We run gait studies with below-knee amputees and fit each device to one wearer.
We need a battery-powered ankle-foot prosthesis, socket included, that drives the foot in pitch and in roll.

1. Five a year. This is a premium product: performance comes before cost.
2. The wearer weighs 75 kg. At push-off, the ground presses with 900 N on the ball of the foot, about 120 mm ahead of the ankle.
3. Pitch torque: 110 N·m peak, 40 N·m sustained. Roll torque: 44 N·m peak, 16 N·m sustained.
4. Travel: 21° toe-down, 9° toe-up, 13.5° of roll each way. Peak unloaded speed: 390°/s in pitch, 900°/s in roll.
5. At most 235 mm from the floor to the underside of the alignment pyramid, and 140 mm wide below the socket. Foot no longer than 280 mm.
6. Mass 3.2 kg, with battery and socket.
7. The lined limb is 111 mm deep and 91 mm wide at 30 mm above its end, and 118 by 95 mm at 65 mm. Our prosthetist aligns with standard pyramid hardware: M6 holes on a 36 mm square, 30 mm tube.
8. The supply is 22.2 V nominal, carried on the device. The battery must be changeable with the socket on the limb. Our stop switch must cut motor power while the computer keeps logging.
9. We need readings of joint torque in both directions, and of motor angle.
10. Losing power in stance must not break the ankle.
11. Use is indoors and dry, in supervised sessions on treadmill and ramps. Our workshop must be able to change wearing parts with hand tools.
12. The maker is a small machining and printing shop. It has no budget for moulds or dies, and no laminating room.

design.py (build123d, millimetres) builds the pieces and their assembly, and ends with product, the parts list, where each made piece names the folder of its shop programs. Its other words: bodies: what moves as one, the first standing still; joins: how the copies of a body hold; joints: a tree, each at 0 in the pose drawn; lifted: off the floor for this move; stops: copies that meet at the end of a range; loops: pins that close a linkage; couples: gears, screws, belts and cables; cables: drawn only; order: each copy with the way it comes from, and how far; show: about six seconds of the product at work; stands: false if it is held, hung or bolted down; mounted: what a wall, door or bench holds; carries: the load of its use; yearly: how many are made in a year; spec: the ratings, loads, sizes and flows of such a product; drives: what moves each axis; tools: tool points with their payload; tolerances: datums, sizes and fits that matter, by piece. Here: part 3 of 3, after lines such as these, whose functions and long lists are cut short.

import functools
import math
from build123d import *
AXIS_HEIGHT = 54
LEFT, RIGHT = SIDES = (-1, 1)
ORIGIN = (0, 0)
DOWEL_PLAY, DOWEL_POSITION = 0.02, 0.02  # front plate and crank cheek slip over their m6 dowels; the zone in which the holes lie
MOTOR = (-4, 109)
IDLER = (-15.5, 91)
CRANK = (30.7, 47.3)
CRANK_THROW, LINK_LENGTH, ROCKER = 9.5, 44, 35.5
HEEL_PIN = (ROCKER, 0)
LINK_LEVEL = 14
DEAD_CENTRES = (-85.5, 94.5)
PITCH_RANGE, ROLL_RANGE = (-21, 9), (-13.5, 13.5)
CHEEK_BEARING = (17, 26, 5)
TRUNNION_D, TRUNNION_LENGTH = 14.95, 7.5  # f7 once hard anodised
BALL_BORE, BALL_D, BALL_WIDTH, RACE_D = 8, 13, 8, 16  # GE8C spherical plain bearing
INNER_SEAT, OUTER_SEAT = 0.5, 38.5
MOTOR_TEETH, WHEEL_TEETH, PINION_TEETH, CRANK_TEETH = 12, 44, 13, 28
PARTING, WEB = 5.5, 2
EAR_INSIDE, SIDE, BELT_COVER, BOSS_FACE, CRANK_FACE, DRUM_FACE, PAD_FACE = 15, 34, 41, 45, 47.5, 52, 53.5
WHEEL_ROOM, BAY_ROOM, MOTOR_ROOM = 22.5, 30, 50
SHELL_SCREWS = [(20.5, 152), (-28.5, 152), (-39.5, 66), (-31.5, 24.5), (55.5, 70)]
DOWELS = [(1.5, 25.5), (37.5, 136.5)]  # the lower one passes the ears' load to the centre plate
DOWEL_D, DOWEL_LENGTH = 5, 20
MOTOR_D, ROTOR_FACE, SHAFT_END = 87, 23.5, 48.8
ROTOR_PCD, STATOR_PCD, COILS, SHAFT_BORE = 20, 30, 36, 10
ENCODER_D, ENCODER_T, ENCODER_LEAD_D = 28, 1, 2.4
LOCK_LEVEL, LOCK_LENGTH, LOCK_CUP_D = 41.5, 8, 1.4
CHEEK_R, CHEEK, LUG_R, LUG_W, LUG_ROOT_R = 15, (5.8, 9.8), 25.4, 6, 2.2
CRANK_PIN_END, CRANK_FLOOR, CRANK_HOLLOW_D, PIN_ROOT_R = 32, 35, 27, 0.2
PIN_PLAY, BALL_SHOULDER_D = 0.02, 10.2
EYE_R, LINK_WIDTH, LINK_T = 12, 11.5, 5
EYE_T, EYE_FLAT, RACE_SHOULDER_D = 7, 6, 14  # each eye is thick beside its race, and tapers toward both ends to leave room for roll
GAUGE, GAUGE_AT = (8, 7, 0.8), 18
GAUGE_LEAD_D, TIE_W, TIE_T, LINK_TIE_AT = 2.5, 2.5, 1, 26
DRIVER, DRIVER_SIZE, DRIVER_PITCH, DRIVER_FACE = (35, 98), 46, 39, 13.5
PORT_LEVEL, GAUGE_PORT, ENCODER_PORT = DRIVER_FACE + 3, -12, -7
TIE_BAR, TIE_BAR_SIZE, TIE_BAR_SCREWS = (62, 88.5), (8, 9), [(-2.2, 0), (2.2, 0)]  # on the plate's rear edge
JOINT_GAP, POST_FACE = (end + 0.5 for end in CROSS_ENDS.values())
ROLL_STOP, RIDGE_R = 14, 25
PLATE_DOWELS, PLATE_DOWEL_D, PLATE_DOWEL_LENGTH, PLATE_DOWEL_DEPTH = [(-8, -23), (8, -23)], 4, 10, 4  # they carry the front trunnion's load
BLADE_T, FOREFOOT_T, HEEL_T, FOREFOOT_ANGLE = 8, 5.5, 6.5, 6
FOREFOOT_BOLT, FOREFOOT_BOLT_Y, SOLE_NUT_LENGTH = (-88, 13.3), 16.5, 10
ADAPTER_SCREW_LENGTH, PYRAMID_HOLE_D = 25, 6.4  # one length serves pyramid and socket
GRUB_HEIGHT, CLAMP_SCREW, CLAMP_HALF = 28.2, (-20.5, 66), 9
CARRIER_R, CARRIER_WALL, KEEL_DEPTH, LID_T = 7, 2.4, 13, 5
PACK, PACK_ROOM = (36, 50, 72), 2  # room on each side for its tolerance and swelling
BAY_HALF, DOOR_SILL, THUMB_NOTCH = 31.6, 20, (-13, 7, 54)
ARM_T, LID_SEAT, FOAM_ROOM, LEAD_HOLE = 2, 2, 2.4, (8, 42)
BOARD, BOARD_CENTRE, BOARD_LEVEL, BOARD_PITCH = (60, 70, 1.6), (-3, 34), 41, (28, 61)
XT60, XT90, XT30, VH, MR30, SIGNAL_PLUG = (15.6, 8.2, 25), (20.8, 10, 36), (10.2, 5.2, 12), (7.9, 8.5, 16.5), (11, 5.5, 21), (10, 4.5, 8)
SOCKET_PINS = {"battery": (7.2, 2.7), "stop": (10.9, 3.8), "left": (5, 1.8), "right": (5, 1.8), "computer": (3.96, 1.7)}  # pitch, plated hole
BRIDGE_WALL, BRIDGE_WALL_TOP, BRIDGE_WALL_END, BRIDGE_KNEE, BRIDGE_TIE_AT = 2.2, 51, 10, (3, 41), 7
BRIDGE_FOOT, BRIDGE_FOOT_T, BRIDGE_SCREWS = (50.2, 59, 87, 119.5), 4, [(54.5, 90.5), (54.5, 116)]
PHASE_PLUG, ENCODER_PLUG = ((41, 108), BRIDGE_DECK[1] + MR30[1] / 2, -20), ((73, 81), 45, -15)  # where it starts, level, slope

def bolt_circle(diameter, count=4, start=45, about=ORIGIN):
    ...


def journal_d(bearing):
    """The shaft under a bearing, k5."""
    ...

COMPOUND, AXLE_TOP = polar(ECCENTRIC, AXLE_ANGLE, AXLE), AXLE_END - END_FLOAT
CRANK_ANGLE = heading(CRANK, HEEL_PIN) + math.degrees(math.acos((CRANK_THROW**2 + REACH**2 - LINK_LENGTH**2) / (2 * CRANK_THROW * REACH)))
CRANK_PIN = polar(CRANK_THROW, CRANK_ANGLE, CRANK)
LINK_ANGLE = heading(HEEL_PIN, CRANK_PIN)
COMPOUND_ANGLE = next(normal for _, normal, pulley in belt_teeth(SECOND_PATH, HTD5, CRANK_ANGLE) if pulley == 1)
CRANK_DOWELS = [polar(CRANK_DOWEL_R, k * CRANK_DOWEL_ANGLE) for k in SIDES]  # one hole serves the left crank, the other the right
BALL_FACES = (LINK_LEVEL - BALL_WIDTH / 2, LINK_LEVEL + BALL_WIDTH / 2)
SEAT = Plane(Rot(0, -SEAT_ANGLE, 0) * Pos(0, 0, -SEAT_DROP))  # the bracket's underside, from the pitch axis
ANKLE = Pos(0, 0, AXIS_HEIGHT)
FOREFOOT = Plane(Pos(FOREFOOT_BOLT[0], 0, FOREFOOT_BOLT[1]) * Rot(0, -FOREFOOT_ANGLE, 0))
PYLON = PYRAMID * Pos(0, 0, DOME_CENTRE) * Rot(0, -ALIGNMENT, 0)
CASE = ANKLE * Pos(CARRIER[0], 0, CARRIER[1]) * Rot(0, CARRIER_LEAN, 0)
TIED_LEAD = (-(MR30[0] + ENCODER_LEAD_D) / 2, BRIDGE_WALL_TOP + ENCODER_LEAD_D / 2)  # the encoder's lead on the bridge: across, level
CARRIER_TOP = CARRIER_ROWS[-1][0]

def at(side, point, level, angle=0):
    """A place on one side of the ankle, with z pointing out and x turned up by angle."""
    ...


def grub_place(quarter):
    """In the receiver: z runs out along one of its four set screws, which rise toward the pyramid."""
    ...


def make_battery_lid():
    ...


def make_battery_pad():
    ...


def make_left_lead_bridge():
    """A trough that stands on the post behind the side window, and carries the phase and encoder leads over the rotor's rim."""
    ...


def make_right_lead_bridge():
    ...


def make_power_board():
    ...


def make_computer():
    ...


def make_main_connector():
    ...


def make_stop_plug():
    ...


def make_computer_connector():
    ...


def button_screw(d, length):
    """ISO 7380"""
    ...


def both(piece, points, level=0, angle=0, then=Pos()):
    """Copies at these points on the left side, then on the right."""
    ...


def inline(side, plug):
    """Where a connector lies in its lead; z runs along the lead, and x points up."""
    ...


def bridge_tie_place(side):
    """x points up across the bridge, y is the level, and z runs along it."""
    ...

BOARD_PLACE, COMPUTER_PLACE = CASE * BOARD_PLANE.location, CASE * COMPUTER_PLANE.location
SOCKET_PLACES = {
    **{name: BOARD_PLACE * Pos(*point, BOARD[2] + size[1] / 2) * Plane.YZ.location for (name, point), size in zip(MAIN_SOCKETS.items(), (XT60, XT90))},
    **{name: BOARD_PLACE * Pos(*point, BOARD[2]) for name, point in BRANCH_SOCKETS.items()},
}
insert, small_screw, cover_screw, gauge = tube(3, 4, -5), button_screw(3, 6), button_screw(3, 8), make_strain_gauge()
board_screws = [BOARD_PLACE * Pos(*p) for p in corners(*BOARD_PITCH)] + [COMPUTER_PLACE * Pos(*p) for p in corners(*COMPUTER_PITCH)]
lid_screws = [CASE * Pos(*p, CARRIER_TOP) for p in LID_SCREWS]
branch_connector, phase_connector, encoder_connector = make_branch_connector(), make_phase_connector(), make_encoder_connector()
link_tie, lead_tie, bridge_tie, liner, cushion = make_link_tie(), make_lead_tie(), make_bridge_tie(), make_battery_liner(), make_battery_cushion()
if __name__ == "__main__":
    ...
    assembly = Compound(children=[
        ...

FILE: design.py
        *[CASE * Pos(k * (PACK[0] + PACK_ROOM) / 2, -8, CARRIER_TOP / 2) * liner for k in SIDES],  # Battery liner
        *[CASE * Pos(-1, k * (BAY_HALF + PACK[1] / 2) / 2, DOOR_SILL / 2 + 1) * cushion for k in SIDES],  # Battery cushion
        CASE * Pos(0, 0, CARRIER_WALL + PACK[2]) * make_battery_pad(),  # Battery pad-1
        CASE * Pos(0, 0, CARRIER_TOP) * make_battery_lid(),  # Battery lid-1
        *[place * Pos(0, 0, LID_SEAT) * cover_screw for place in lid_screws],  # Lid screw
        BOARD_PLACE * make_power_board(),  # Power board-1
        COMPUTER_PLACE * make_computer(),  # Computer-1
        *[place * Pos(0, 0, BOARD[2]) * small_screw for place in board_screws],  # Board screw
        SOCKET_PLACES["battery"] * make_main_connector(),  # Battery connector-1
        SOCKET_PLACES["stop"] * make_stop_plug(),  # Stop plug-1
        *[SOCKET_PLACES[name] * branch_connector for name in ("left", "right")],  # Branch connector
        SOCKET_PLACES["computer"] * make_computer_connector(),  # Computer connector-1
        *[inline(side, PHASE_PLUG) * phase_connector for side in SIDES],  # Phase connector
        at(LEFT, ORIGIN, 0) * make_left_lead_bridge(),  # Left lead bridge-1
        at(RIGHT, ORIGIN, 0) * make_right_lead_bridge(),  # Right lead bridge-1
        *both(button_screw(2.5, 8), BRIDGE_SCREWS, SIDE + BRIDGE_FOOT_T),  # Bridge screw
        *[bridge_tie_place(side) * bridge_tie for side in SIDES],  # Bridge tie
        *[inline(side, ENCODER_PLUG) * encoder_connector for side in SIDES],  # Encoder connector
    ])


# ---------------------------------------------------------------- the product
ALLOY, STEEL, SILVER, BLACK = "aluminium 7075-T6", "alloy steel 42CrMo4", "aluminium", "black plastic"
UP, DOWN, FRONT, REAR = (0, 0, 1), (0, 0, -1), (-1, 0, 0), (1, 0, 0)
LEAD, POLES = "black rubber", ("black rubber", "red rubber")
SIDE_NAMES = {LEFT: "left", RIGHT: "right"}
GROUND_FORCE = 900


def made(name, material=ALLOY, finish=SILVER):
    return {name: {"folder": name.lower().replace(" ", "_"), "material": material, "finish": finish}}


def tapped(d, pitch, points, start, end, place=Pos()):
    return [{"male": False, "d": d, "pitch": pitch, "from": spot(place, *p, start), "to": spot(place, *p, end)} for p in points]


def positioned(size, points, height, place=Pos()):
    """Pins or holes that go in at once; a piece has them all cut in one set-up."""
    return [{"at": spot(place, *p, height), "size": size, "position": DOWEL_POSITION} for p in points]


def spot(place, x=0, y=0, z=0):
    return [round(v, 3) for v in (place * Pos(x, y, z)).position]


def way(place, x=0, y=0, z=1):
    return [round(v, 5) for v in (place * Pos(x, y, z)).position - place.position]


def numbered(name, *numbers):
    return [f"{name}-{n}" for n in numbers]


def own(side, name, count=1):
    """The copies of a piece on one side."""
    first = 1 if side == LEFT else count + 1
    return numbered(name, *range(first, first + count))


def rings(name, number):
    return [f"{name} bearing inner-{number}", f"{name} bearing outer-{number}"]


def put(copies, origin=None, travel=60, **more):
    return {"put": [copies] if isinstance(copies, str) else copies, **({"from": origin, "travel": travel} if origin else {}), **more}


def group(name, *steps):
    return {"group": name, "steps": list(steps)}


def drive_train(side):
    """Bodies, joins, joints and belts of one side."""
    s, n = SIDE_NAMES[side], 1 if side == LEFT else 2
    upper, lower = 2 * n - 1, 2 * n
    hinge = lambda name, centre: {"name": f"{s} {name}", "type": "hinge", "on": "housing", "moves": f"{s} {name}", "at": spot(at(side, centre, LINK_LEVEL)), "axis": [0, 1, 0]}
    # Each bearing with what its inner and its outer ring are pressed to; None where that ring slides or is a set of needles.
    bearings = [("Cheek", n, f"Crank cheek-{n}", None), ("Crank", n, f"Crank pulley-{n}", None), *[("Pinion", k, None, f"Pinion shaft-{n}") for k in (n, n + 2)],
                *[("Idler", k, None, f"Idler roller-{n}") for k in (n, n + 2)], ("Tip", n, None, "Centre plate-1")]
    return {
        "bodies": {
            f"{s} rotor": [f"Rotor-{n}", f"Motor pulley-{n}", f"Magnet holder-{n}", f"Encoder magnet-{n}", f"Tip bearing inner-{n}", *own(side, "Pulley screw", 4)],
            f"{s} idler": [f"Idler roller-{n}", *numbered("Idler bearing outer", n, n + 2)],
            f"{s} compound": [*(f"{p}-{n}" for p in ("Pinion shaft", "Wheel", "Key", "Inner flange", "Middle flange", "Outer flange", "Thrust washer")), *numbered("Pinion bearing outer", n, n + 2)],
            f"{s} crank": [*(f"{p}-{n}" for p in ("Crank pulley", "Crank cheek", "Crank screw", "Crank dowel", "Crank bearing inner", "Cheek bearing inner")), f"Link ball-{upper}"],
            f"{s} link": [f"Link-{n}", f"Link tie-{n}", *own(side, "Link race", 2), *numbered("Strain gauge", n, n + 2)],
        },
        "joins": [
            *[[ring, holder, "press"] for name, k, *holders in bearings for ring, holder in zip(rings(name, k), holders) if holder],
            [f"Magnet holder-{n}", f"Rotor-{n}", "glue"], [f"Encoder magnet-{n}", f"Magnet holder-{n}", "glue"],
            [f"Crank cheek-{n}", f"Crank pulley-{n}", "press"], [f"Crank dowel-{n}", f"Crank pulley-{n}", "press"],
            [f"Link tie-{n}", f"Link-{n}", "tie"], [f"Lead tie-{n}", "Tie bar-1", "tie"],
            *[[f"Bridge tie-{n}", held, "tie"] for held in (f"{s.title()} lead bridge-1", f"Phase connector-{n}")],
            [f"Wheel-{n}", f"Pinion shaft-{n}", "press"], [f"Inner flange-{n}", f"Wheel-{n}", "press"],
            [f"Middle flange-{n}", f"Pinion shaft-{n}", "press"], *[[f"Link race-{k}", f"Link-{n}", "press"] for k in (upper, lower)],
            *[[f"Strain gauge-{k}", f"Link-{n}", "glue"] for k in (n, n + 2)],
        ],
        "joints": [
            # The crank has no range here, as it follows the foot; its stop confines it to the half turn between the dead centres
            hinge("crank", CRANK), hinge("compound", COMPOUND), hinge("rotor", MOTOR), hinge("idler", IDLER),
            {"name": f"{s} link", "type": "ball", "on": f"{s} crank", "moves": f"{s} link", "at": spot(at(side, CRANK_PIN, LINK_LEVEL)), "axis": [0, 1, 0]},
        ],
        "stops": [{"joint": f"{s} crank", "at": round(CRANK_ANGLE - end, 1), "between": [f"Crank cheek-{n}", f"Crank stop-{n}"]} for end in DEAD_CENTRES],
        "loops": [{"type": "ball", "between": [f"{s} link", "foot"], "at": spot(at(side, HEEL_PIN, LINK_LEVEL)), "axis": [0, 1, 0]}],
        "couples": [
            {"follows": f"{s} compound", "drive": f"{s} crank", "between": [f"Pinion shaft-{n}", f"Crank pulley-{n}"], "belt": f"Second belt-{n}", "ratio": CRANK_TEETH / PINION_TEETH},
            {"follows": f"{s} rotor", "drive": f"{s} compound", "between": [f"Motor pulley-{n}", f"Wheel-{n}"], "belt": f"First belt-{n}", "ratio": WHEEL_TEETH / MOTOR_TEETH},
            {"follows": f"{s} idler", "drive": f"{s} compound", "between": [f"Idler roller-{n}", f"Wheel-{n}"], "belt": f"First belt-{n}", "crossed": True},
        ],
    }


def fit_drive(side):
    """Steps that build one drive on the centre plate. Both belts go on slack, and the slide's screws are only run down.

    The crank is pressed together on the anvil, with both its bearings. Their greased outer rings slide into plate and shell, whose shoulders leave it 0.2 of end float.
    """
    s, n, out, back = SIDE_NAMES[side], 1 if side == LEFT else 2, (0, side, 0), (0, -side, 0)
    return [
        put(rings("Tip", n), out), put(f"Idler slide-{n}", out), put(own(side, "Slide washer", 2), out), put(own(side, "Slide screw", 2), out),
        group(f"{s} roller", put(f"Idler roller-{n}"), put(rings("Idler", n), back), put(rings("Idler", n + 2), out)),
        put(f"@{s} roller", out), put(f"Idler washer-{n}", out), put(f"Idler screw-{n}", out),
        put(f"Crank stop-{n}", out), put(own(side, "Stop screw", 2), out), put(f"Motor driver-{n}", out), put(own(side, "Driver screw", 4), out),
        group(f"{s} compound pulley", put(f"Pinion shaft-{n}"), put(f"Middle flange-{n}", back), put(f"Key-{n}", way(at(side, COMPOUND, 0, COMPOUND_ANGLE), 1, 0, 0)),
              put(f"Wheel-{n}", back), put(rings("Pinion", n), back), put(rings("Pinion", n + 2), out), put(f"First belt-{n}", back), put(f"Inner flange-{n}", back),
              put(f"Thrust washer-{n}", back)),
        group(f"{s} gauged link", put(f"Link-{n}"), *[put([f"Link race-{k}", f"Link ball-{k}"], out) for k in (2 * n - 1, 2 * n)],
              put(f"Strain gauge-{n}", out), put(f"Strain gauge-{n + 2}", back), put(f"Link tie-{n}", in_place="tied")),
        group(f"{s} crankshaft", put(f"Crank pulley-{n}"), put(rings("Crank", n), out), put(f"Second belt-{n}", back), put(f"Crank dowel-{n}", back),
              put(f"@{s} gauged link", back), put(f"Crank cheek-{n}", back), put(f"Crank screw-{n}", out), put(rings("Cheek", n), back)),
        put(f"@{s} compound pulley", out), put(f"@{s} crankshaft", out), put(f"Outer flange-{n}", out), put(f"Axle-{n}", out),
    ]


def close_side(side):
    """Steps that screw the motor into its shell, close the shell over the drive, and tension the belts.

    With the idler right back, the motor pulley's cone enters the slack belt, in view through the front window, and its tip slides into the bearing.
    A key turns the axle forward until each span of the second belt pulls 350 N, and the axle's screw, at 0.9 N m, bites into its head and locks it.
    Then the tension screw brings the first belt to 200 N, and a spanner through the front window locks the slide.
    """
    s, n, out, back = SIDE_NAMES[side], 1 if side == LEFT else 2, (0, side, 0), (0, -side, 0)
    return [
        group(f"{s} motor", put([f"Stator-{n}", f"Winding-{n}", f"Rotor-{n}"]), put(f"Motor pulley-{n}", back), put(own(side, "Pulley screw", 4), back),
              put(f"Magnet holder-{n}", out), put(f"Encoder magnet-{n}", out)),
        group(f"{s} side", put(f"{s.title()} shell-1"), put(f"@{s} motor", back), put(own(side, "Stator screw", 4), out),
              put(f"Roof block-{n}", back), put(f"Block screw-{n}", UP),
              put(f"Encoder board-{n}", out), put(own(side, "Encoder screw", 2), out), put(f"Encoder cap-{n}", out), put(own(side, "Cap screw", 2), out),
              put(f"{s.title()} lead bridge-1", out), put(own(side, "Bridge screw", 2), out), put(f"Phase connector-{n}", out), put(f"Bridge tie-{n}", in_place="tied")),
        put(f"@{s} side", out), put(own(side, "Shell screw", len(SHELL_SCREWS)), out),
        put(f"Axle screw-{n}", DOWN), put(f"Tension screw-{n}", FRONT),
    ]


def cable(d, finish, *through):
    return {"d": d, "finish": finish, "through": list(through)}


def via(place, point=(0, 0, 0), direction=(0, 0, 1), body="housing"):
    return [body, spot(place, *point), way(place, *direction)]


def harness(side):
    """The leads of one driver."""
    s = SIDE_NAMES[side]
    p = lambda x, y, level, dx, dy, out: ["housing", [x, side * level, AXIS_HEIGHT + y], [dx, side * out, dy]]
    port = lambda up: p(DRIVER[0] + DRIVER_SIZE / 2, DRIVER[1] + up, PORT_LEVEL, -1, 0, 0)
    tied = lambda up: [p(TIE_BAR[0] + TIE_BAR_SIZE[0], DRIVER[1] + up, PORT_LEVEL, -1, 0, 0), port(up)]
    phase, encoder, link = inline(side, PHASE_PLUG), inline(side, ENCODER_PLUG), at(side, HEEL_PIN, LINK_LEVEL, LINK_ANGLE)
    on_link = lambda along, back, out, up, dx, dz: via(link, (along, side * back, out), (up, side * dx, dz), f"{s} link")
    edge = (LINK_WIDTH + GAUGE_LEAD_D) / 2
    cap_lead = PAD_FACE + ENCODER_T + 1.5
    return [
        cable(4.5, LEAD, p(MOTOR[0] + 30, MOTOR[1], 47.3, 1, 0.2, 0.4), via(phase)),
        cable(4.5, LEAD, via(phase, (0, 0, MR30[2])), p(72, 97.8, 45.3, 1, -0.15, -1), p(76.8, 97.2, 33.4, 0, 0, -1), p(71.5, 97, 21.3, -1, 0, -0.9), port(-1)),
        cable(ENCODER_LEAD_D, LEAD, p(MOTOR[0] + 10, MOTOR[1], cap_lead, 1, 0, 0), p(MOTOR[0] + 24, MOTOR[1], cap_lead, 1, 0, 0),
              *[via(bridge_tie_place(side), (*TIED_LEAD, TIE_W / 2 + side * ahead), (0, 0, -side)) for ahead in (BRIDGE_TIE_AT - 3, -TIE_W)], via(encoder)),
        cable(ENCODER_LEAD_D, LEAD, via(encoder, (0, 0, SIGNAL_PLUG[2])), p(93, 82, 31, 0, 0.4, -1), *tied(ENCODER_PORT)),
        cable(GAUGE_LEAD_D, "dark grey rubber", on_link(GAUGE_AT - 3, GAUGE[1] / 2, 3.8, 1, 1, 0), on_link(GAUGE_AT + 2, edge + 0.2, 2.4, 1, 0.2, -0.6),
              on_link(LINK_TIE_AT, edge, 0, 1, 0, 0), on_link(LINK_TIE_AT + TIE_W, edge, 0, 1, 0, 0), on_link(LINK_TIE_AT + 11, edge + 8, 0, 0.2, 1, 0),
              p(78, 46, 15, 1, 0.6, 0), p(90, 68, 16, 0, 1, 0), *tied(GAUGE_PORT)),
        cable(0.8, LEAD, on_link(GAUGE_AT, -GAUGE[1] / 2, -3, 0, -1, 0), on_link(GAUGE_AT, -8.5, 0, 0, 0, 1), on_link(GAUGE_AT, -GAUGE[1] / 2, 3, 0, 1, 0)),
        cable(3.5, LEAD, via(COMPUTER_PLACE, (-13, -42, 8 + 3.5 * side), (0, -1, 0)), p(82, 105, 14, -1, -0.3, 0.3), port(5)),
        *[cable(2.2, colour, via(SOCKET_PLACES[s], (2.5 * k, 0, XT30[2])), via(SOCKET_PLACES[s], (2.5 * k + 7, -6 + side, XT30[2] + 7.5), (1, -0.7, 0)),
                p(94, 137 + 2.5 * side + 1.2 * k, -side * 50, 1, -0.3, 0.7 * side), p(96, 118 + 2.5 * side + 1.2 * k, -side * 30, -0.7, -0.5, side), port(12 + 1.3 * k))
          for k, colour in zip(SIDES, POLES)],
    ]


def supply_leads():
    """Battery to power board, and power board to computer: one core for each pole. The stop plug's link is a loop that a finger pulls it out by."""
    pole = SOCKET_PINS["stop"][0] / 2
    gap = -BOARD_LEVEL  # the battery's lead lies open under the board's edge
    return [
        *[cable(3, colour, via(CASE, (-PACK[0] / 2, LEAD_HOLE[0], LEAD_HOLE[1] + 1.7 * k), (-1, 0, 0)), via(CASE, (-24, LEAD_HOLE[0], LEAD_HOLE[1] + 1.7 * k), (-1, 0, 0)),
                via(CASE, (-39, -10, 34 + 1.7 * k), (0, -1, -0.6)), via(CASE, (-32 + 1.5 * k, -33, 10 + k), (0.5, -0.5, -1)), via(CASE, (-16, gap + 1.5, 1.7 * k - 4.8), (1, 0, 0)),
                via(CASE, (20, gap, 1.7 * k - 4.8), (1, 0, 0)), via(CASE, (54 - 2.5 * k, -40.5, 34 - k), (0, -0.1, 1)), via(SOCKET_PLACES["battery"], (-3.6 * k, 0, XT60[2]), (0, 0, -1)))
          for k, colour in zip(SIDES, ("#7a3418 rubber", "#c0582a rubber"))],
        *[cable(1.6, colour, via(SOCKET_PLACES["computer"], (2 * k, 0, VH[2])), via(COMPUTER_PLACE, (-56, -38, 16 + k), (1, -0.6, 0.2)),
                via(COMPUTER_PLACE, (-8, -53, 19 + k), (1, -0.1, -0.1)), via(COMPUTER_PLACE, (17.5 + k, -42, 6), (0, 1, 0)))
          for k, colour in zip(SIDES, (LEAD, "blue rubber"))],
        cable(3.5, "red rubber", *[via(SOCKET_PLACES["stop"], (x, 0, XT90[2] + z), (dx, 0, dz))
                                   for x, z, dx, dz in ((-pole, 0, 0, 1), (-11, 16, 0, 1), (0, 27, 1, 0), (11, 16, 0, -1), (pole, 0, 0, -1))]),
    ]


TRAINS = [drive_train(side) for side in SIDES]
MOTOR_UNIT = "brushless outrunner motor 87 x 26.5, 36 slots, 85 rpm/V, 22.2 V, 50 A peak"
FOOT_UNIT = "low-profile split-toe carbon foot, size 27"
# Every screw in metal takes medium-strength thread locker; the links' races and the tip bearings' outer rings go in with retaining compound.
SCREWS = {
    "Shell screw": "ISO4762 M3x20", "Stator screw": "ISO10642 M4x10", "Encoder screw": "ISO4762 M2x4", "Cap screw": "ISO7380 M2.5x8", "Pulley screw": "ISO10642 M3x6",
    "Idler screw": "ISO7380 M4x8", "Idler washer": "ISO7089 M4", "Slide screw": "ISO4017 M3x10", "Tension screw": "ISO4026 M3x16", "Crank screw": "ISO4762 M4x10",
    "Stop screw": "ISO4762 M2.5x8", "Plate screw": "ISO7380 M4x14", "Pin screw": "ISO4026 M4x4", "Forefoot bolt": "ISO4017 M6x12",
    "Foot washer": "ISO7089 M8", "Foot bolt": "ISO4017 M8x18", "Pyramid screw": f"ISO10642 M6x{ADAPTER_SCREW_LENGTH}", "Alignment screw": "ISO4026 M8x14", "Clamp screw": "ISO4762 M5x16",
    "Socket screw": f"ISO10642 M6x{ADAPTER_SCREW_LENGTH}", "Driver screw": "ISO4762 M2.5x12", "Arm screw": "ISO4762 M3x35", "Keel screw": "ISO7380 M3x8", "Lid screw": "ISO7380 M3x8",
    "Board screw": "ISO7380 M3x6", "Insert": "INSERT M3x5",
    "Tie bar screw": "ISO4762 M2x12", "Bridge screw": "ISO7380 M2.5x8", "Slide washer": "ISO7089 M3", "Block screw": "ISO10642 M3x8",
}
BEARINGS = {"Tip": "BEARING 695", "Idler": "BEARING 688", "Pinion": "sealed drawn-cup needle bearing HK0812-2RS, 8 x 12 x 12",
            "Cheek": "sealed full-complement ball bearing 6803-2RS MAX, 17 x 26 x 5", "Crank": "sealed ball bearing 6806-2RS, 30 x 42 x 7"}
BAY_FOAM = numbered("Battery liner", 1, 2) + numbered("Battery cushion", 1, 2)
BALL_OF_FOOT = spot(FOREFOOT.location, -35, 0, -FOREFOOT_T)
PIN_FLANK, PIN_SHOULDER = (CRANK_THROW + (BALL_BORE - PIN_PLAY) / 2, 0), (CRANK_THROW, (BALL_BORE + BALL_SHOULDER_D) / 4)
PIN_MIDDLE, DOWEL_IN_SHELL = (BALL_FACES[1] + CRANK_PIN_END) / 2, (PARTING + DOWEL_LENGTH / 2) / 2
CHEEK_JOURNAL = {"at": (journal_d(CHEEK_BEARING) / 2, 0, (INNER_SEAT + PARTING) / 2), "size": "js5"}  # ground to 17 k5
CASE_UP, CASE_BACK, PYLON_DOWN, SOLE = way(CASE), way(COMPUTER_PLACE), way(PYLON, z=-1), way(SEAT.location, z=-1)

product = {
    "name": "Two-axis powered ankle-foot prosthesis",
    "yearly": 5,
    "pieces": {
        **{name: entry for piece in ("Centre plate", "Left shell", "Right shell", "Roof block", "Motor pulley", "Idler roller", "Wheel", "Pinion shaft", "Inner flange",
                                     "Middle flange", "Magnet holder", "Crank pulley", "Link", "Joint cross", "Foot bracket", "Front plate", "Socket anchor") for name, entry in made(piece).items()},
        **made("Crank cheek", STEEL, "blackened steel"), **made("Heel pin", "stainless steel 303", "stainless steel"), **made("Ball spacer", "stainless steel 303", "stainless steel"),
        **made("Axle", "bearing steel 100Cr6", "steel"), **made("Outer flange", "acetal (POM)", BLACK), **made("Tie bar", "PA12", BLACK),
        **made("Encoder cap", "PA12", BLACK), **made("Crank stop", "PA12", "white plastic"), **made("Battery carrier", "PA12", BLACK), **made("Battery lid", "PA12", BLACK),
        **made("Idler slide", STEEL, "blackened steel"), **made("Left lead bridge", "PA12", BLACK), **made("Right lead bridge", "PA12", BLACK),
        **made("Socket", "PA12", "#a85a34 plastic"), **made("Carrier arm", "aluminium 6061-T6", "black anodised aluminium"),
        **made("Encoder board", "FR4", "green plastic"), **made("Power board", "FR4", "green plastic"),
        **{name: {"bought": size, "finish": "brass" if "INSERT" in size else "stainless steel"} for name, size in SCREWS.items()},
        **{f"{name} bearing {ring}": {"bought": size, "material": "bearing steel 100Cr6", "finish": "steel"} for name, size in BEARINGS.items() for ring in ("inner", "outer")},
        **{name: {"bought": "spherical plain bearing GE8C, 8 x 16 x 8, PTFE lined", "material": "bearing steel 100Cr6", "finish": "steel"} for name in ("Link ball", "Link race")},
        "Joint bush": {"bought": "flanged bush ISO 3547, 15 x 17 x 9, steel-backed, PTFE lined", "material": "steel C45", "finish": "steel"},
        "Stator": {"bought": MOTOR_UNIT, "finish": "black paint", "grams": 100, "threads": tapped(4, 0.7, bolt_circle(STATOR_PCD), MOTOR_ROOM, MOTOR_ROOM - 7)},
        "Winding": {"bought": MOTOR_UNIT, "finish": "copper", "grams": 50},
        "Rotor": {"bought": MOTOR_UNIT, "finish": "black paint", "grams": 90, "threads": tapped(3, 0.5, bolt_circle(ROTOR_PCD), ROTOR_FACE, 26.8)},
        "First belt": {"bought": "timing belt HTD 219-3M-15, 73 teeth", "material": "rubber CR", "finish": "black rubber", "grams": 8},
        "Second belt": {"bought": "timing belt HTD 200-5M-15, 40 teeth", "material": "rubber CR", "finish": "black rubber", "grams": 12},
        **{name: {"bought": "hardened dowel pin ISO 8734, 5 m6 x 20, C1", "material": "stainless steel 420", "finish": "stainless steel"} for name in ("Shell dowel", "Crank dowel")},
        "Plate dowel": {"bought": "hardened dowel pin ISO 8734, 4 m6 x 10, C1", "material": "stainless steel 420", "finish": "stainless steel"},
        "Axle screw": {"bought": "hardened cup-point set screw ISO 4029, M3 x 8, 45H", "material": STEEL, "finish": "blackened steel",
                       "threads": [{"male": True, "d": 3, "pitch": 0.5, "from": [0, 0, 0], "to": [0, 0, -LOCK_LENGTH]}]},
        "Key": {"bought": "parallel key DIN 6885 A 3 x 3 x 12", "material": "steel C45", "finish": "steel"},
        "Thrust washer": {"bought": "polymer thrust washer 8 x 18 x 1", "material": "PA6", "finish": "dark grey plastic"},
        "Encoder magnet": {"bought": "encoder magnet NdFeB 6 x 2.5, diametrically magnetised", "finish": "stainless steel", "grams": 0.5},
        **{name: {"bought": "nylon cable tie 2.5 wide", "material": "PA6", "finish": BLACK} for name in ("Link tie", "Lead tie", "Bridge tie")},
        "Strain gauge": {"bought": "half-bridge strain gauge 350 ohm, potted with its lead", "finish": "#c8862a plastic", "grams": 0.2},
        "Foot blade": {"bought": FOOT_UNIT + ", upper blade", "material": "carbon fibre laminate", "finish": "#26211e plastic", "grams": 130},
        "Toe sole": {"bought": FOOT_UNIT + ", crepe sole", "material": "foam", "finish": "black rubber", "grams": 7},
        "Forefoot washer": {"bought": "washer BS 4320 form C, 6.4 x 14 x 1.6", "material": "stainless steel 304", "finish": "stainless steel"},
        "Heel blade": {"bought": FOOT_UNIT + ", heel blade", "material": "carbon fibre laminate", "finish": "#26211e plastic", "grams": 95},
        "Sole nut": {"bought": "sleeve nut M6 x 10 with serrated flange", "material": "stainless steel 304", "finish": "stainless steel", "threads": tapped(6, 1, [ORIGIN], 0, SOLE_NUT_LENGTH)},
        "Pyramid": {"bought": "four-hole male pyramid adapter, titanium", "material": "titanium", "finish": SILVER, "grams": 78},

        "Receiver": {"bought": "pyramid receiver with 30 tube clamp, titanium", "material": "titanium", "finish": "stainless steel", "grams": 125,
                     "threads": [*[t for k in range(4) for t in tapped(8, 1.25, [ORIGIN], 20.5, 12.5, grub_place(k))], *tapped(5, 0.8, [CLAMP_SCREW], -0.8, -CLAMP_HALF, Plane.XZ.location)]},
        "Socket adapter": {"bought": "four-hole socket adapter with 30 tube", "material": ALLOY, "finish": "stainless steel", "grams": 62},
        "Motor driver": {"bought": "field-oriented motor driver 24 V, 25 A, 50 A peak, with shorted-lead protection, bridge amplifier and inertial sensor, logic also fed over USB, 5 V 0.5 A", "finish": "#14301e plastic", "grams": 38},
        "Computer": {"bought": "single-board computer 83 x 58 with fan and wireless link, 5 V 4 A", "finish": "#1c2530 plastic", "grams": 62},
        "Battery": {"bought": "lithium-polymer battery 22.2 V 1600 mAh 120 C with protection and thermistor", "finish": "dark grey plastic", "grams": 265},
        "Battery pad": {"bought": "self-adhesive foam pad 30 x 44 x 6", "material": "foam", "finish": "black rubber"},
        "Battery liner": {"bought": "self-adhesive foam pad 20 x 40 x 3", "material": "foam", "finish": "black rubber"},
        "Battery cushion": {"bought": "self-adhesive foam pad 12 x 15 x 8", "material": "foam", "finish": "black rubber"},
        "Battery connector": {"bought": "XT60 board socket with its plug, 60 A", "finish": "#d9b25a plastic", "grams": 7},
        "Stop plug": {"bought": "XT90 board socket with an anti-spark XT90-S shorting plug, 90 A", "finish": "#a02020 plastic", "grams": 16},
        "Computer connector": {"bought": "JST VH two-pole latching board socket with its plug, 10 A", "finish": "white plastic", "grams": 1},
        "Branch connector": {"bought": "XT30 board socket with its plug, 30 A", "finish": "#e6cf9c plastic", "grams": 2},
        "Phase connector": {"bought": "MR30 three-pole in-line plug and socket", "finish": "#c8285a plastic", "grams": 3},
        "Encoder connector": {"bought": "six-pole in-line plug and socket, 1.25 pitch", "finish": "white plastic", "grams": 0.5},
    },
    "bodies": {
        "housing": ["Centre plate-1"],
        "cross": ["Joint cross-1", *numbered("Joint bush", 1, 2, 3, 4)],
        "foot": [*(f"{p}-1" for p in ("Foot bracket", "Front plate", "Heel pin", "Pin screw", "Foot blade", "Toe sole", "Heel blade")),
                 *(f"{p}-{n}" for p in ("Plate screw", "Plate dowel", "Sole nut", "Forefoot washer", "Forefoot bolt", "Foot washer", "Foot bolt") for n in (1, 2)),
                 *numbered("Link ball", 2, 4), *numbered("Ball spacer", 1, 2, 3, 4)],
        **TRAINS[0]["bodies"], **TRAINS[1]["bodies"],
    },
    "joins": [
        *TRAINS[0]["joins"], *TRAINS[1]["joins"], ["Socket adapter-1", "Receiver-1", "clamp"], ["Battery pad-1", "Battery lid-1", "glue"],
        *[[foam, "Battery carrier-1", "glue"] for foam in BAY_FOAM], ["Toe sole-1", "Foot blade-1", "glue"],
        # The dowels are m6 in reamed holes, drawn at their nominal size
        *[[f"{name} dowel-{n}", holder, "press"] for name, holder in (("Shell", "Centre plate-1"), ("Plate", "Foot bracket-1")) for n in (1, 2)],
        # The inserts are knurled and melted in
        *[[f"Insert-{n}", "Battery carrier-1", "press"] for n in range(1, 15)],
        # Each socket is drawn in one with its plug; only the socket is soldered, and the plug pulls out
        *[[copy, "Power board-1", "solder"] for copy in ("Battery connector-1", "Stop plug-1", "Computer connector-1", *numbered("Branch connector", 1, 2))],
    ],
    "tolerances": {
        "Link": {"datums": [(0, (RACE_D / 2 + EYE_R) / 2, EYE_T / 2), (0, 0, 0)], "features": [{"at": (x, 0, 0), "size": "JS6"} for x in (0, LINK_LENGTH)]},  # bored to 16 N6
        "Crank cheek": {"datums": [(*PIN_SHOULDER, BALL_FACES[0]), (*PIN_FLANK, PIN_MIDDLE)],
                        "features": positioned("h7", [PIN_FLANK], PIN_MIDDLE) + positioned("H7", CRANK_DOWELS, sum(CHEEK) / 2) + [CHEEK_JOURNAL]},
        "Crank pulley": {"datums": [(*PIN_SHOULDER, BALL_FACES[1]), (*PIN_FLANK, PIN_MIDDLE)],
                         "features": positioned("H7", [(CRANK_THROW, 0), *CRANK_DOWELS], PIN_MIDDLE)},
        **{name: {"datums": [(-JOINT_GAP, 0, PLATE_DOWELS[0][1]), (inside, *PLATE_DOWELS[0])], "features": positioned("H7", PLATE_DOWELS, inside, Plane.YZ.location)}
           for name, inside in (("Front plate", -JOINT_GAP - PLATE_DOWEL_DEPTH / 2), ("Foot bracket", PLATE_DOWEL_DEPTH / 2 - JOINT_GAP))},
        **{name: {"datums": [(holes[0][0] + DOWEL_D, holes[0][1], PARTING), (*holes[0], inside)], "features": positioned("H7", holes, inside)}
           for name, holes, inside in (("Centre plate", DOWELS, 0), ("Left shell", DOWELS, DOWEL_IN_SHELL), ("Right shell", [(x, -y) for x, y in DOWELS], DOWEL_IN_SHELL))},
    },
    "joints": [
        {"name": "pitch", "type": "hinge", "on": "housing", "moves": "cross", "at": spot(ANKLE), "axis": [0, 1, 0], "range": PITCH_RANGE, "lifted": True},
        {"name": "roll", "type": "hinge", "on": "cross", "moves": "foot", "at": spot(ANKLE), "axis": [1, 0, 0], "range": ROLL_RANGE, "lifted": True},
        *TRAINS[0]["joints"], *TRAINS[1]["joints"],
    ],
    "stops": [{"joint": "roll", "at": k * ROLL_STOP, "between": ["Foot bracket-1", "Joint cross-1"]} for k in SIDES] + TRAINS[0]["stops"] + TRAINS[1]["stops"],
    "loops": TRAINS[0]["loops"] + TRAINS[1]["loops"],
    "couples": TRAINS[0]["couples"] + TRAINS[1]["couples"],
    # At 0.095 N m/A, 29:1 and 88% efficiency, 8.3 A in each motor gives 40 N m of pitch, and 23 A gives 110 N m.
    # Each axis names one motor, though both motors work on both axes and share their torque between them
    "drives": [
        {"joint": "pitch", "by": ["Stator-1", "Rotor-1"], "with": "roll", "rated": 40, "peak": 110, "speed": 390},
        {"joint": "roll", "by": ["Stator-2", "Rotor-2"], "with": "pitch", "rated": 16, "peak": 44, "speed": 900},
    ],
    "tools": [{"on": "Foot blade-1", "at": BALL_OF_FOOT, "payload_kg": 75}],
    # Battery rail: 22.2 V from the pack, 50 A peak, two 16 AWG cores to the XT60 socket of the power board.
    # Motor rail: 22.2 V through the stop plug (or the laboratory's stop switch in its place), whose resistor precharges the drivers, then a 25 A fuse and an XT30 pair
    # to each driver. With the stop open, a diode returns what the motors generate to the pack; a 26 V suppressor takes it if the pack has cut off.
    # Computer rail: 5 V, 5 A from the board's converter, ahead of the stop plug, by a VH pair. The computer reaches each driver by a USB lead, which also feeds its logic.
    # Each driver: three phases to its motor by the MR30 lead; 3.3 V, 15 mA and SPI to its encoder by the six-core lead; 5 V, 14 mA and the
    # signal of its link's bridge by the four-core lead, with a jumper between the two half bridges. The fan is fed by the computer.
    # At start-up each crank is run to both its stops at low current, with the foot lifted, and takes its zero midway. A sweep more than 1 degree off
    # the one measured when new shows a crushed stop, and the drives stay off.
    "cables": [*harness(LEFT), *harness(RIGHT), *supply_leads()],
    "order": [
        put("Centre plate-1"), put(numbered("Shell dowel", 1, 2), (0, LEFT, 0)), *fit_drive(LEFT), *fit_drive(RIGHT),
        group("joint", put("Joint cross-1"), *[put(f"Joint bush-{n + 1}", origin) for n, origin in enumerate([(0, LEFT, 0), (0, RIGHT, 0), FRONT, REAR])],
              put("Foot bracket-1", path=[[TRUNNION_LENGTH + 0.5, 0, 0], [0, 0, -60]]),
              put(numbered("Plate dowel", 1, 2), FRONT), put("Front plate-1", FRONT), put(numbered("Plate screw", 1, 2), FRONT)),
        put("@joint", DOWN), put(numbered("Ball spacer", 1, 2, 3, 4), REAR), put("Heel pin-1", (0, LEFT, 0), 90), put("Pin screw-1", REAR),
        *close_side(LEFT), *close_side(RIGHT),
        put("Foot blade-1", SOLE), put(numbered("Foot washer", 1, 2), SOLE), put(numbered("Foot bolt", 1, 2), SOLE),
        put("Toe sole-1", DOWN), put("Heel blade-1", DOWN), put(numbered("Sole nut", 1, 2), way(FOREFOOT.location, z=-1)),
        put(numbered("Forefoot washer", 1, 2), way(FOREFOOT.location)), put(numbered("Forefoot bolt", 1, 2), way(FOREFOOT.location)),
        put("Pyramid-1", UP), put(numbered("Pyramid screw", 1, 2, 3, 4), UP),
        # The socket is aligned and its four set screws are torqued before the carrier stands behind them.
        group("socket", put("Socket-1"), put("Socket anchor-1", way(PYLON), 160), put("Socket adapter-1", PYLON_DOWN),
              put(numbered("Socket screw", 1, 2, 3, 4), PYLON_DOWN), put("Receiver-1", PYLON_DOWN), put("Clamp screw-1", (0, LEFT, 0))),
        put("@socket", UP, 80), *[put(f"Alignment screw-{k + 1}", way(PYLON * grub_place(k)), 16) for k in range(4)],
        group("power board", put("Power board-1"), put(["Battery connector-1", "Stop plug-1", "Computer connector-1", *numbered("Branch connector", 1, 2)], (0, LEFT, 0))),
        group("carrier", put("Battery carrier-1"), put(numbered("Insert", 1, 2, 3, 4, 9, 10), (0, LEFT, 0)), put(numbered("Insert", 5, 6, 7, 8), CASE_BACK),
              put(numbered("Insert", 11, 12), (0, RIGHT, 0)), put(numbered("Insert", 13, 14), CASE_UP), put(BAY_FOAM, CASE_UP),
              put("@power board", (0, LEFT, 0)), put(numbered("Board screw", 1, 2, 3, 4), (0, LEFT, 0)),
              put("Computer-1", CASE_BACK), put(numbered("Board screw", 5, 6, 7, 8), CASE_BACK)),
        *[put(own(side, name, count), (0, side, 0)) for side in SIDES for name, count in (("Carrier arm", 1), ("Arm screw", 2))],
        put("Tie bar-1", REAR), put(numbered("Tie bar screw", 1, 2), REAR), put(numbered("Lead tie", 1, 2), in_place="tied"),
        put("@carrier", REAR, 90), *[put(own(side, "Keel screw", 2), (0, side, 0)) for side in SIDES],
        *[put(own(side, "Encoder connector"), (0, side, 0)) for side in SIDES],
        put("Battery-1", path=[way(CASE, z=DOOR_SILL), [0, RIGHT * 70, 0]]), group("lid", put("Battery lid-1"), put("Battery pad-1", way(CASE, z=-1))),
        put("@lid", path=[way(CASE, z=LID_T), [0, RIGHT * 80, 0]]), put(numbered("Lid screw", 1, 2), CASE_UP),
    ],
    "show": [
        {"move": {"pitch": -7}, "seconds": 0.6}, {"move": {"pitch": 9}, "seconds": 1.1}, {"move": {"pitch": -20}, "seconds": 0.8}, {"move": {"pitch": 0}, "seconds": 0.8},
        {"move": {"roll": 13}, "seconds": 0.7}, {"move": {"roll": -13}, "seconds": 1.2}, {"move": {"roll": 0}, "seconds": 0.7},
    ],
    "stands": False,
    "mounted": ["Socket-1"],  # the wearer's limb holds the socket
    # The ground pushes up on the blades with 1.2 times the wearer's weight; at push-off it acts at the ball of the foot.
    "carries": [{"on": ["Foot blade-1"], "newtons": GROUND_FORCE, "way": UP}],
    "spec": {"grams": 3200, "volts": 22.2,
             "loads": [{"on": "Foot blade-1", "newtons": GROUND_FORCE, "way": UP, "at": BALL_OF_FOOT},
                       {"joint": "pitch", "newton_metres": 110}, {"joint": "roll", "newton_metres": 44}]},
}
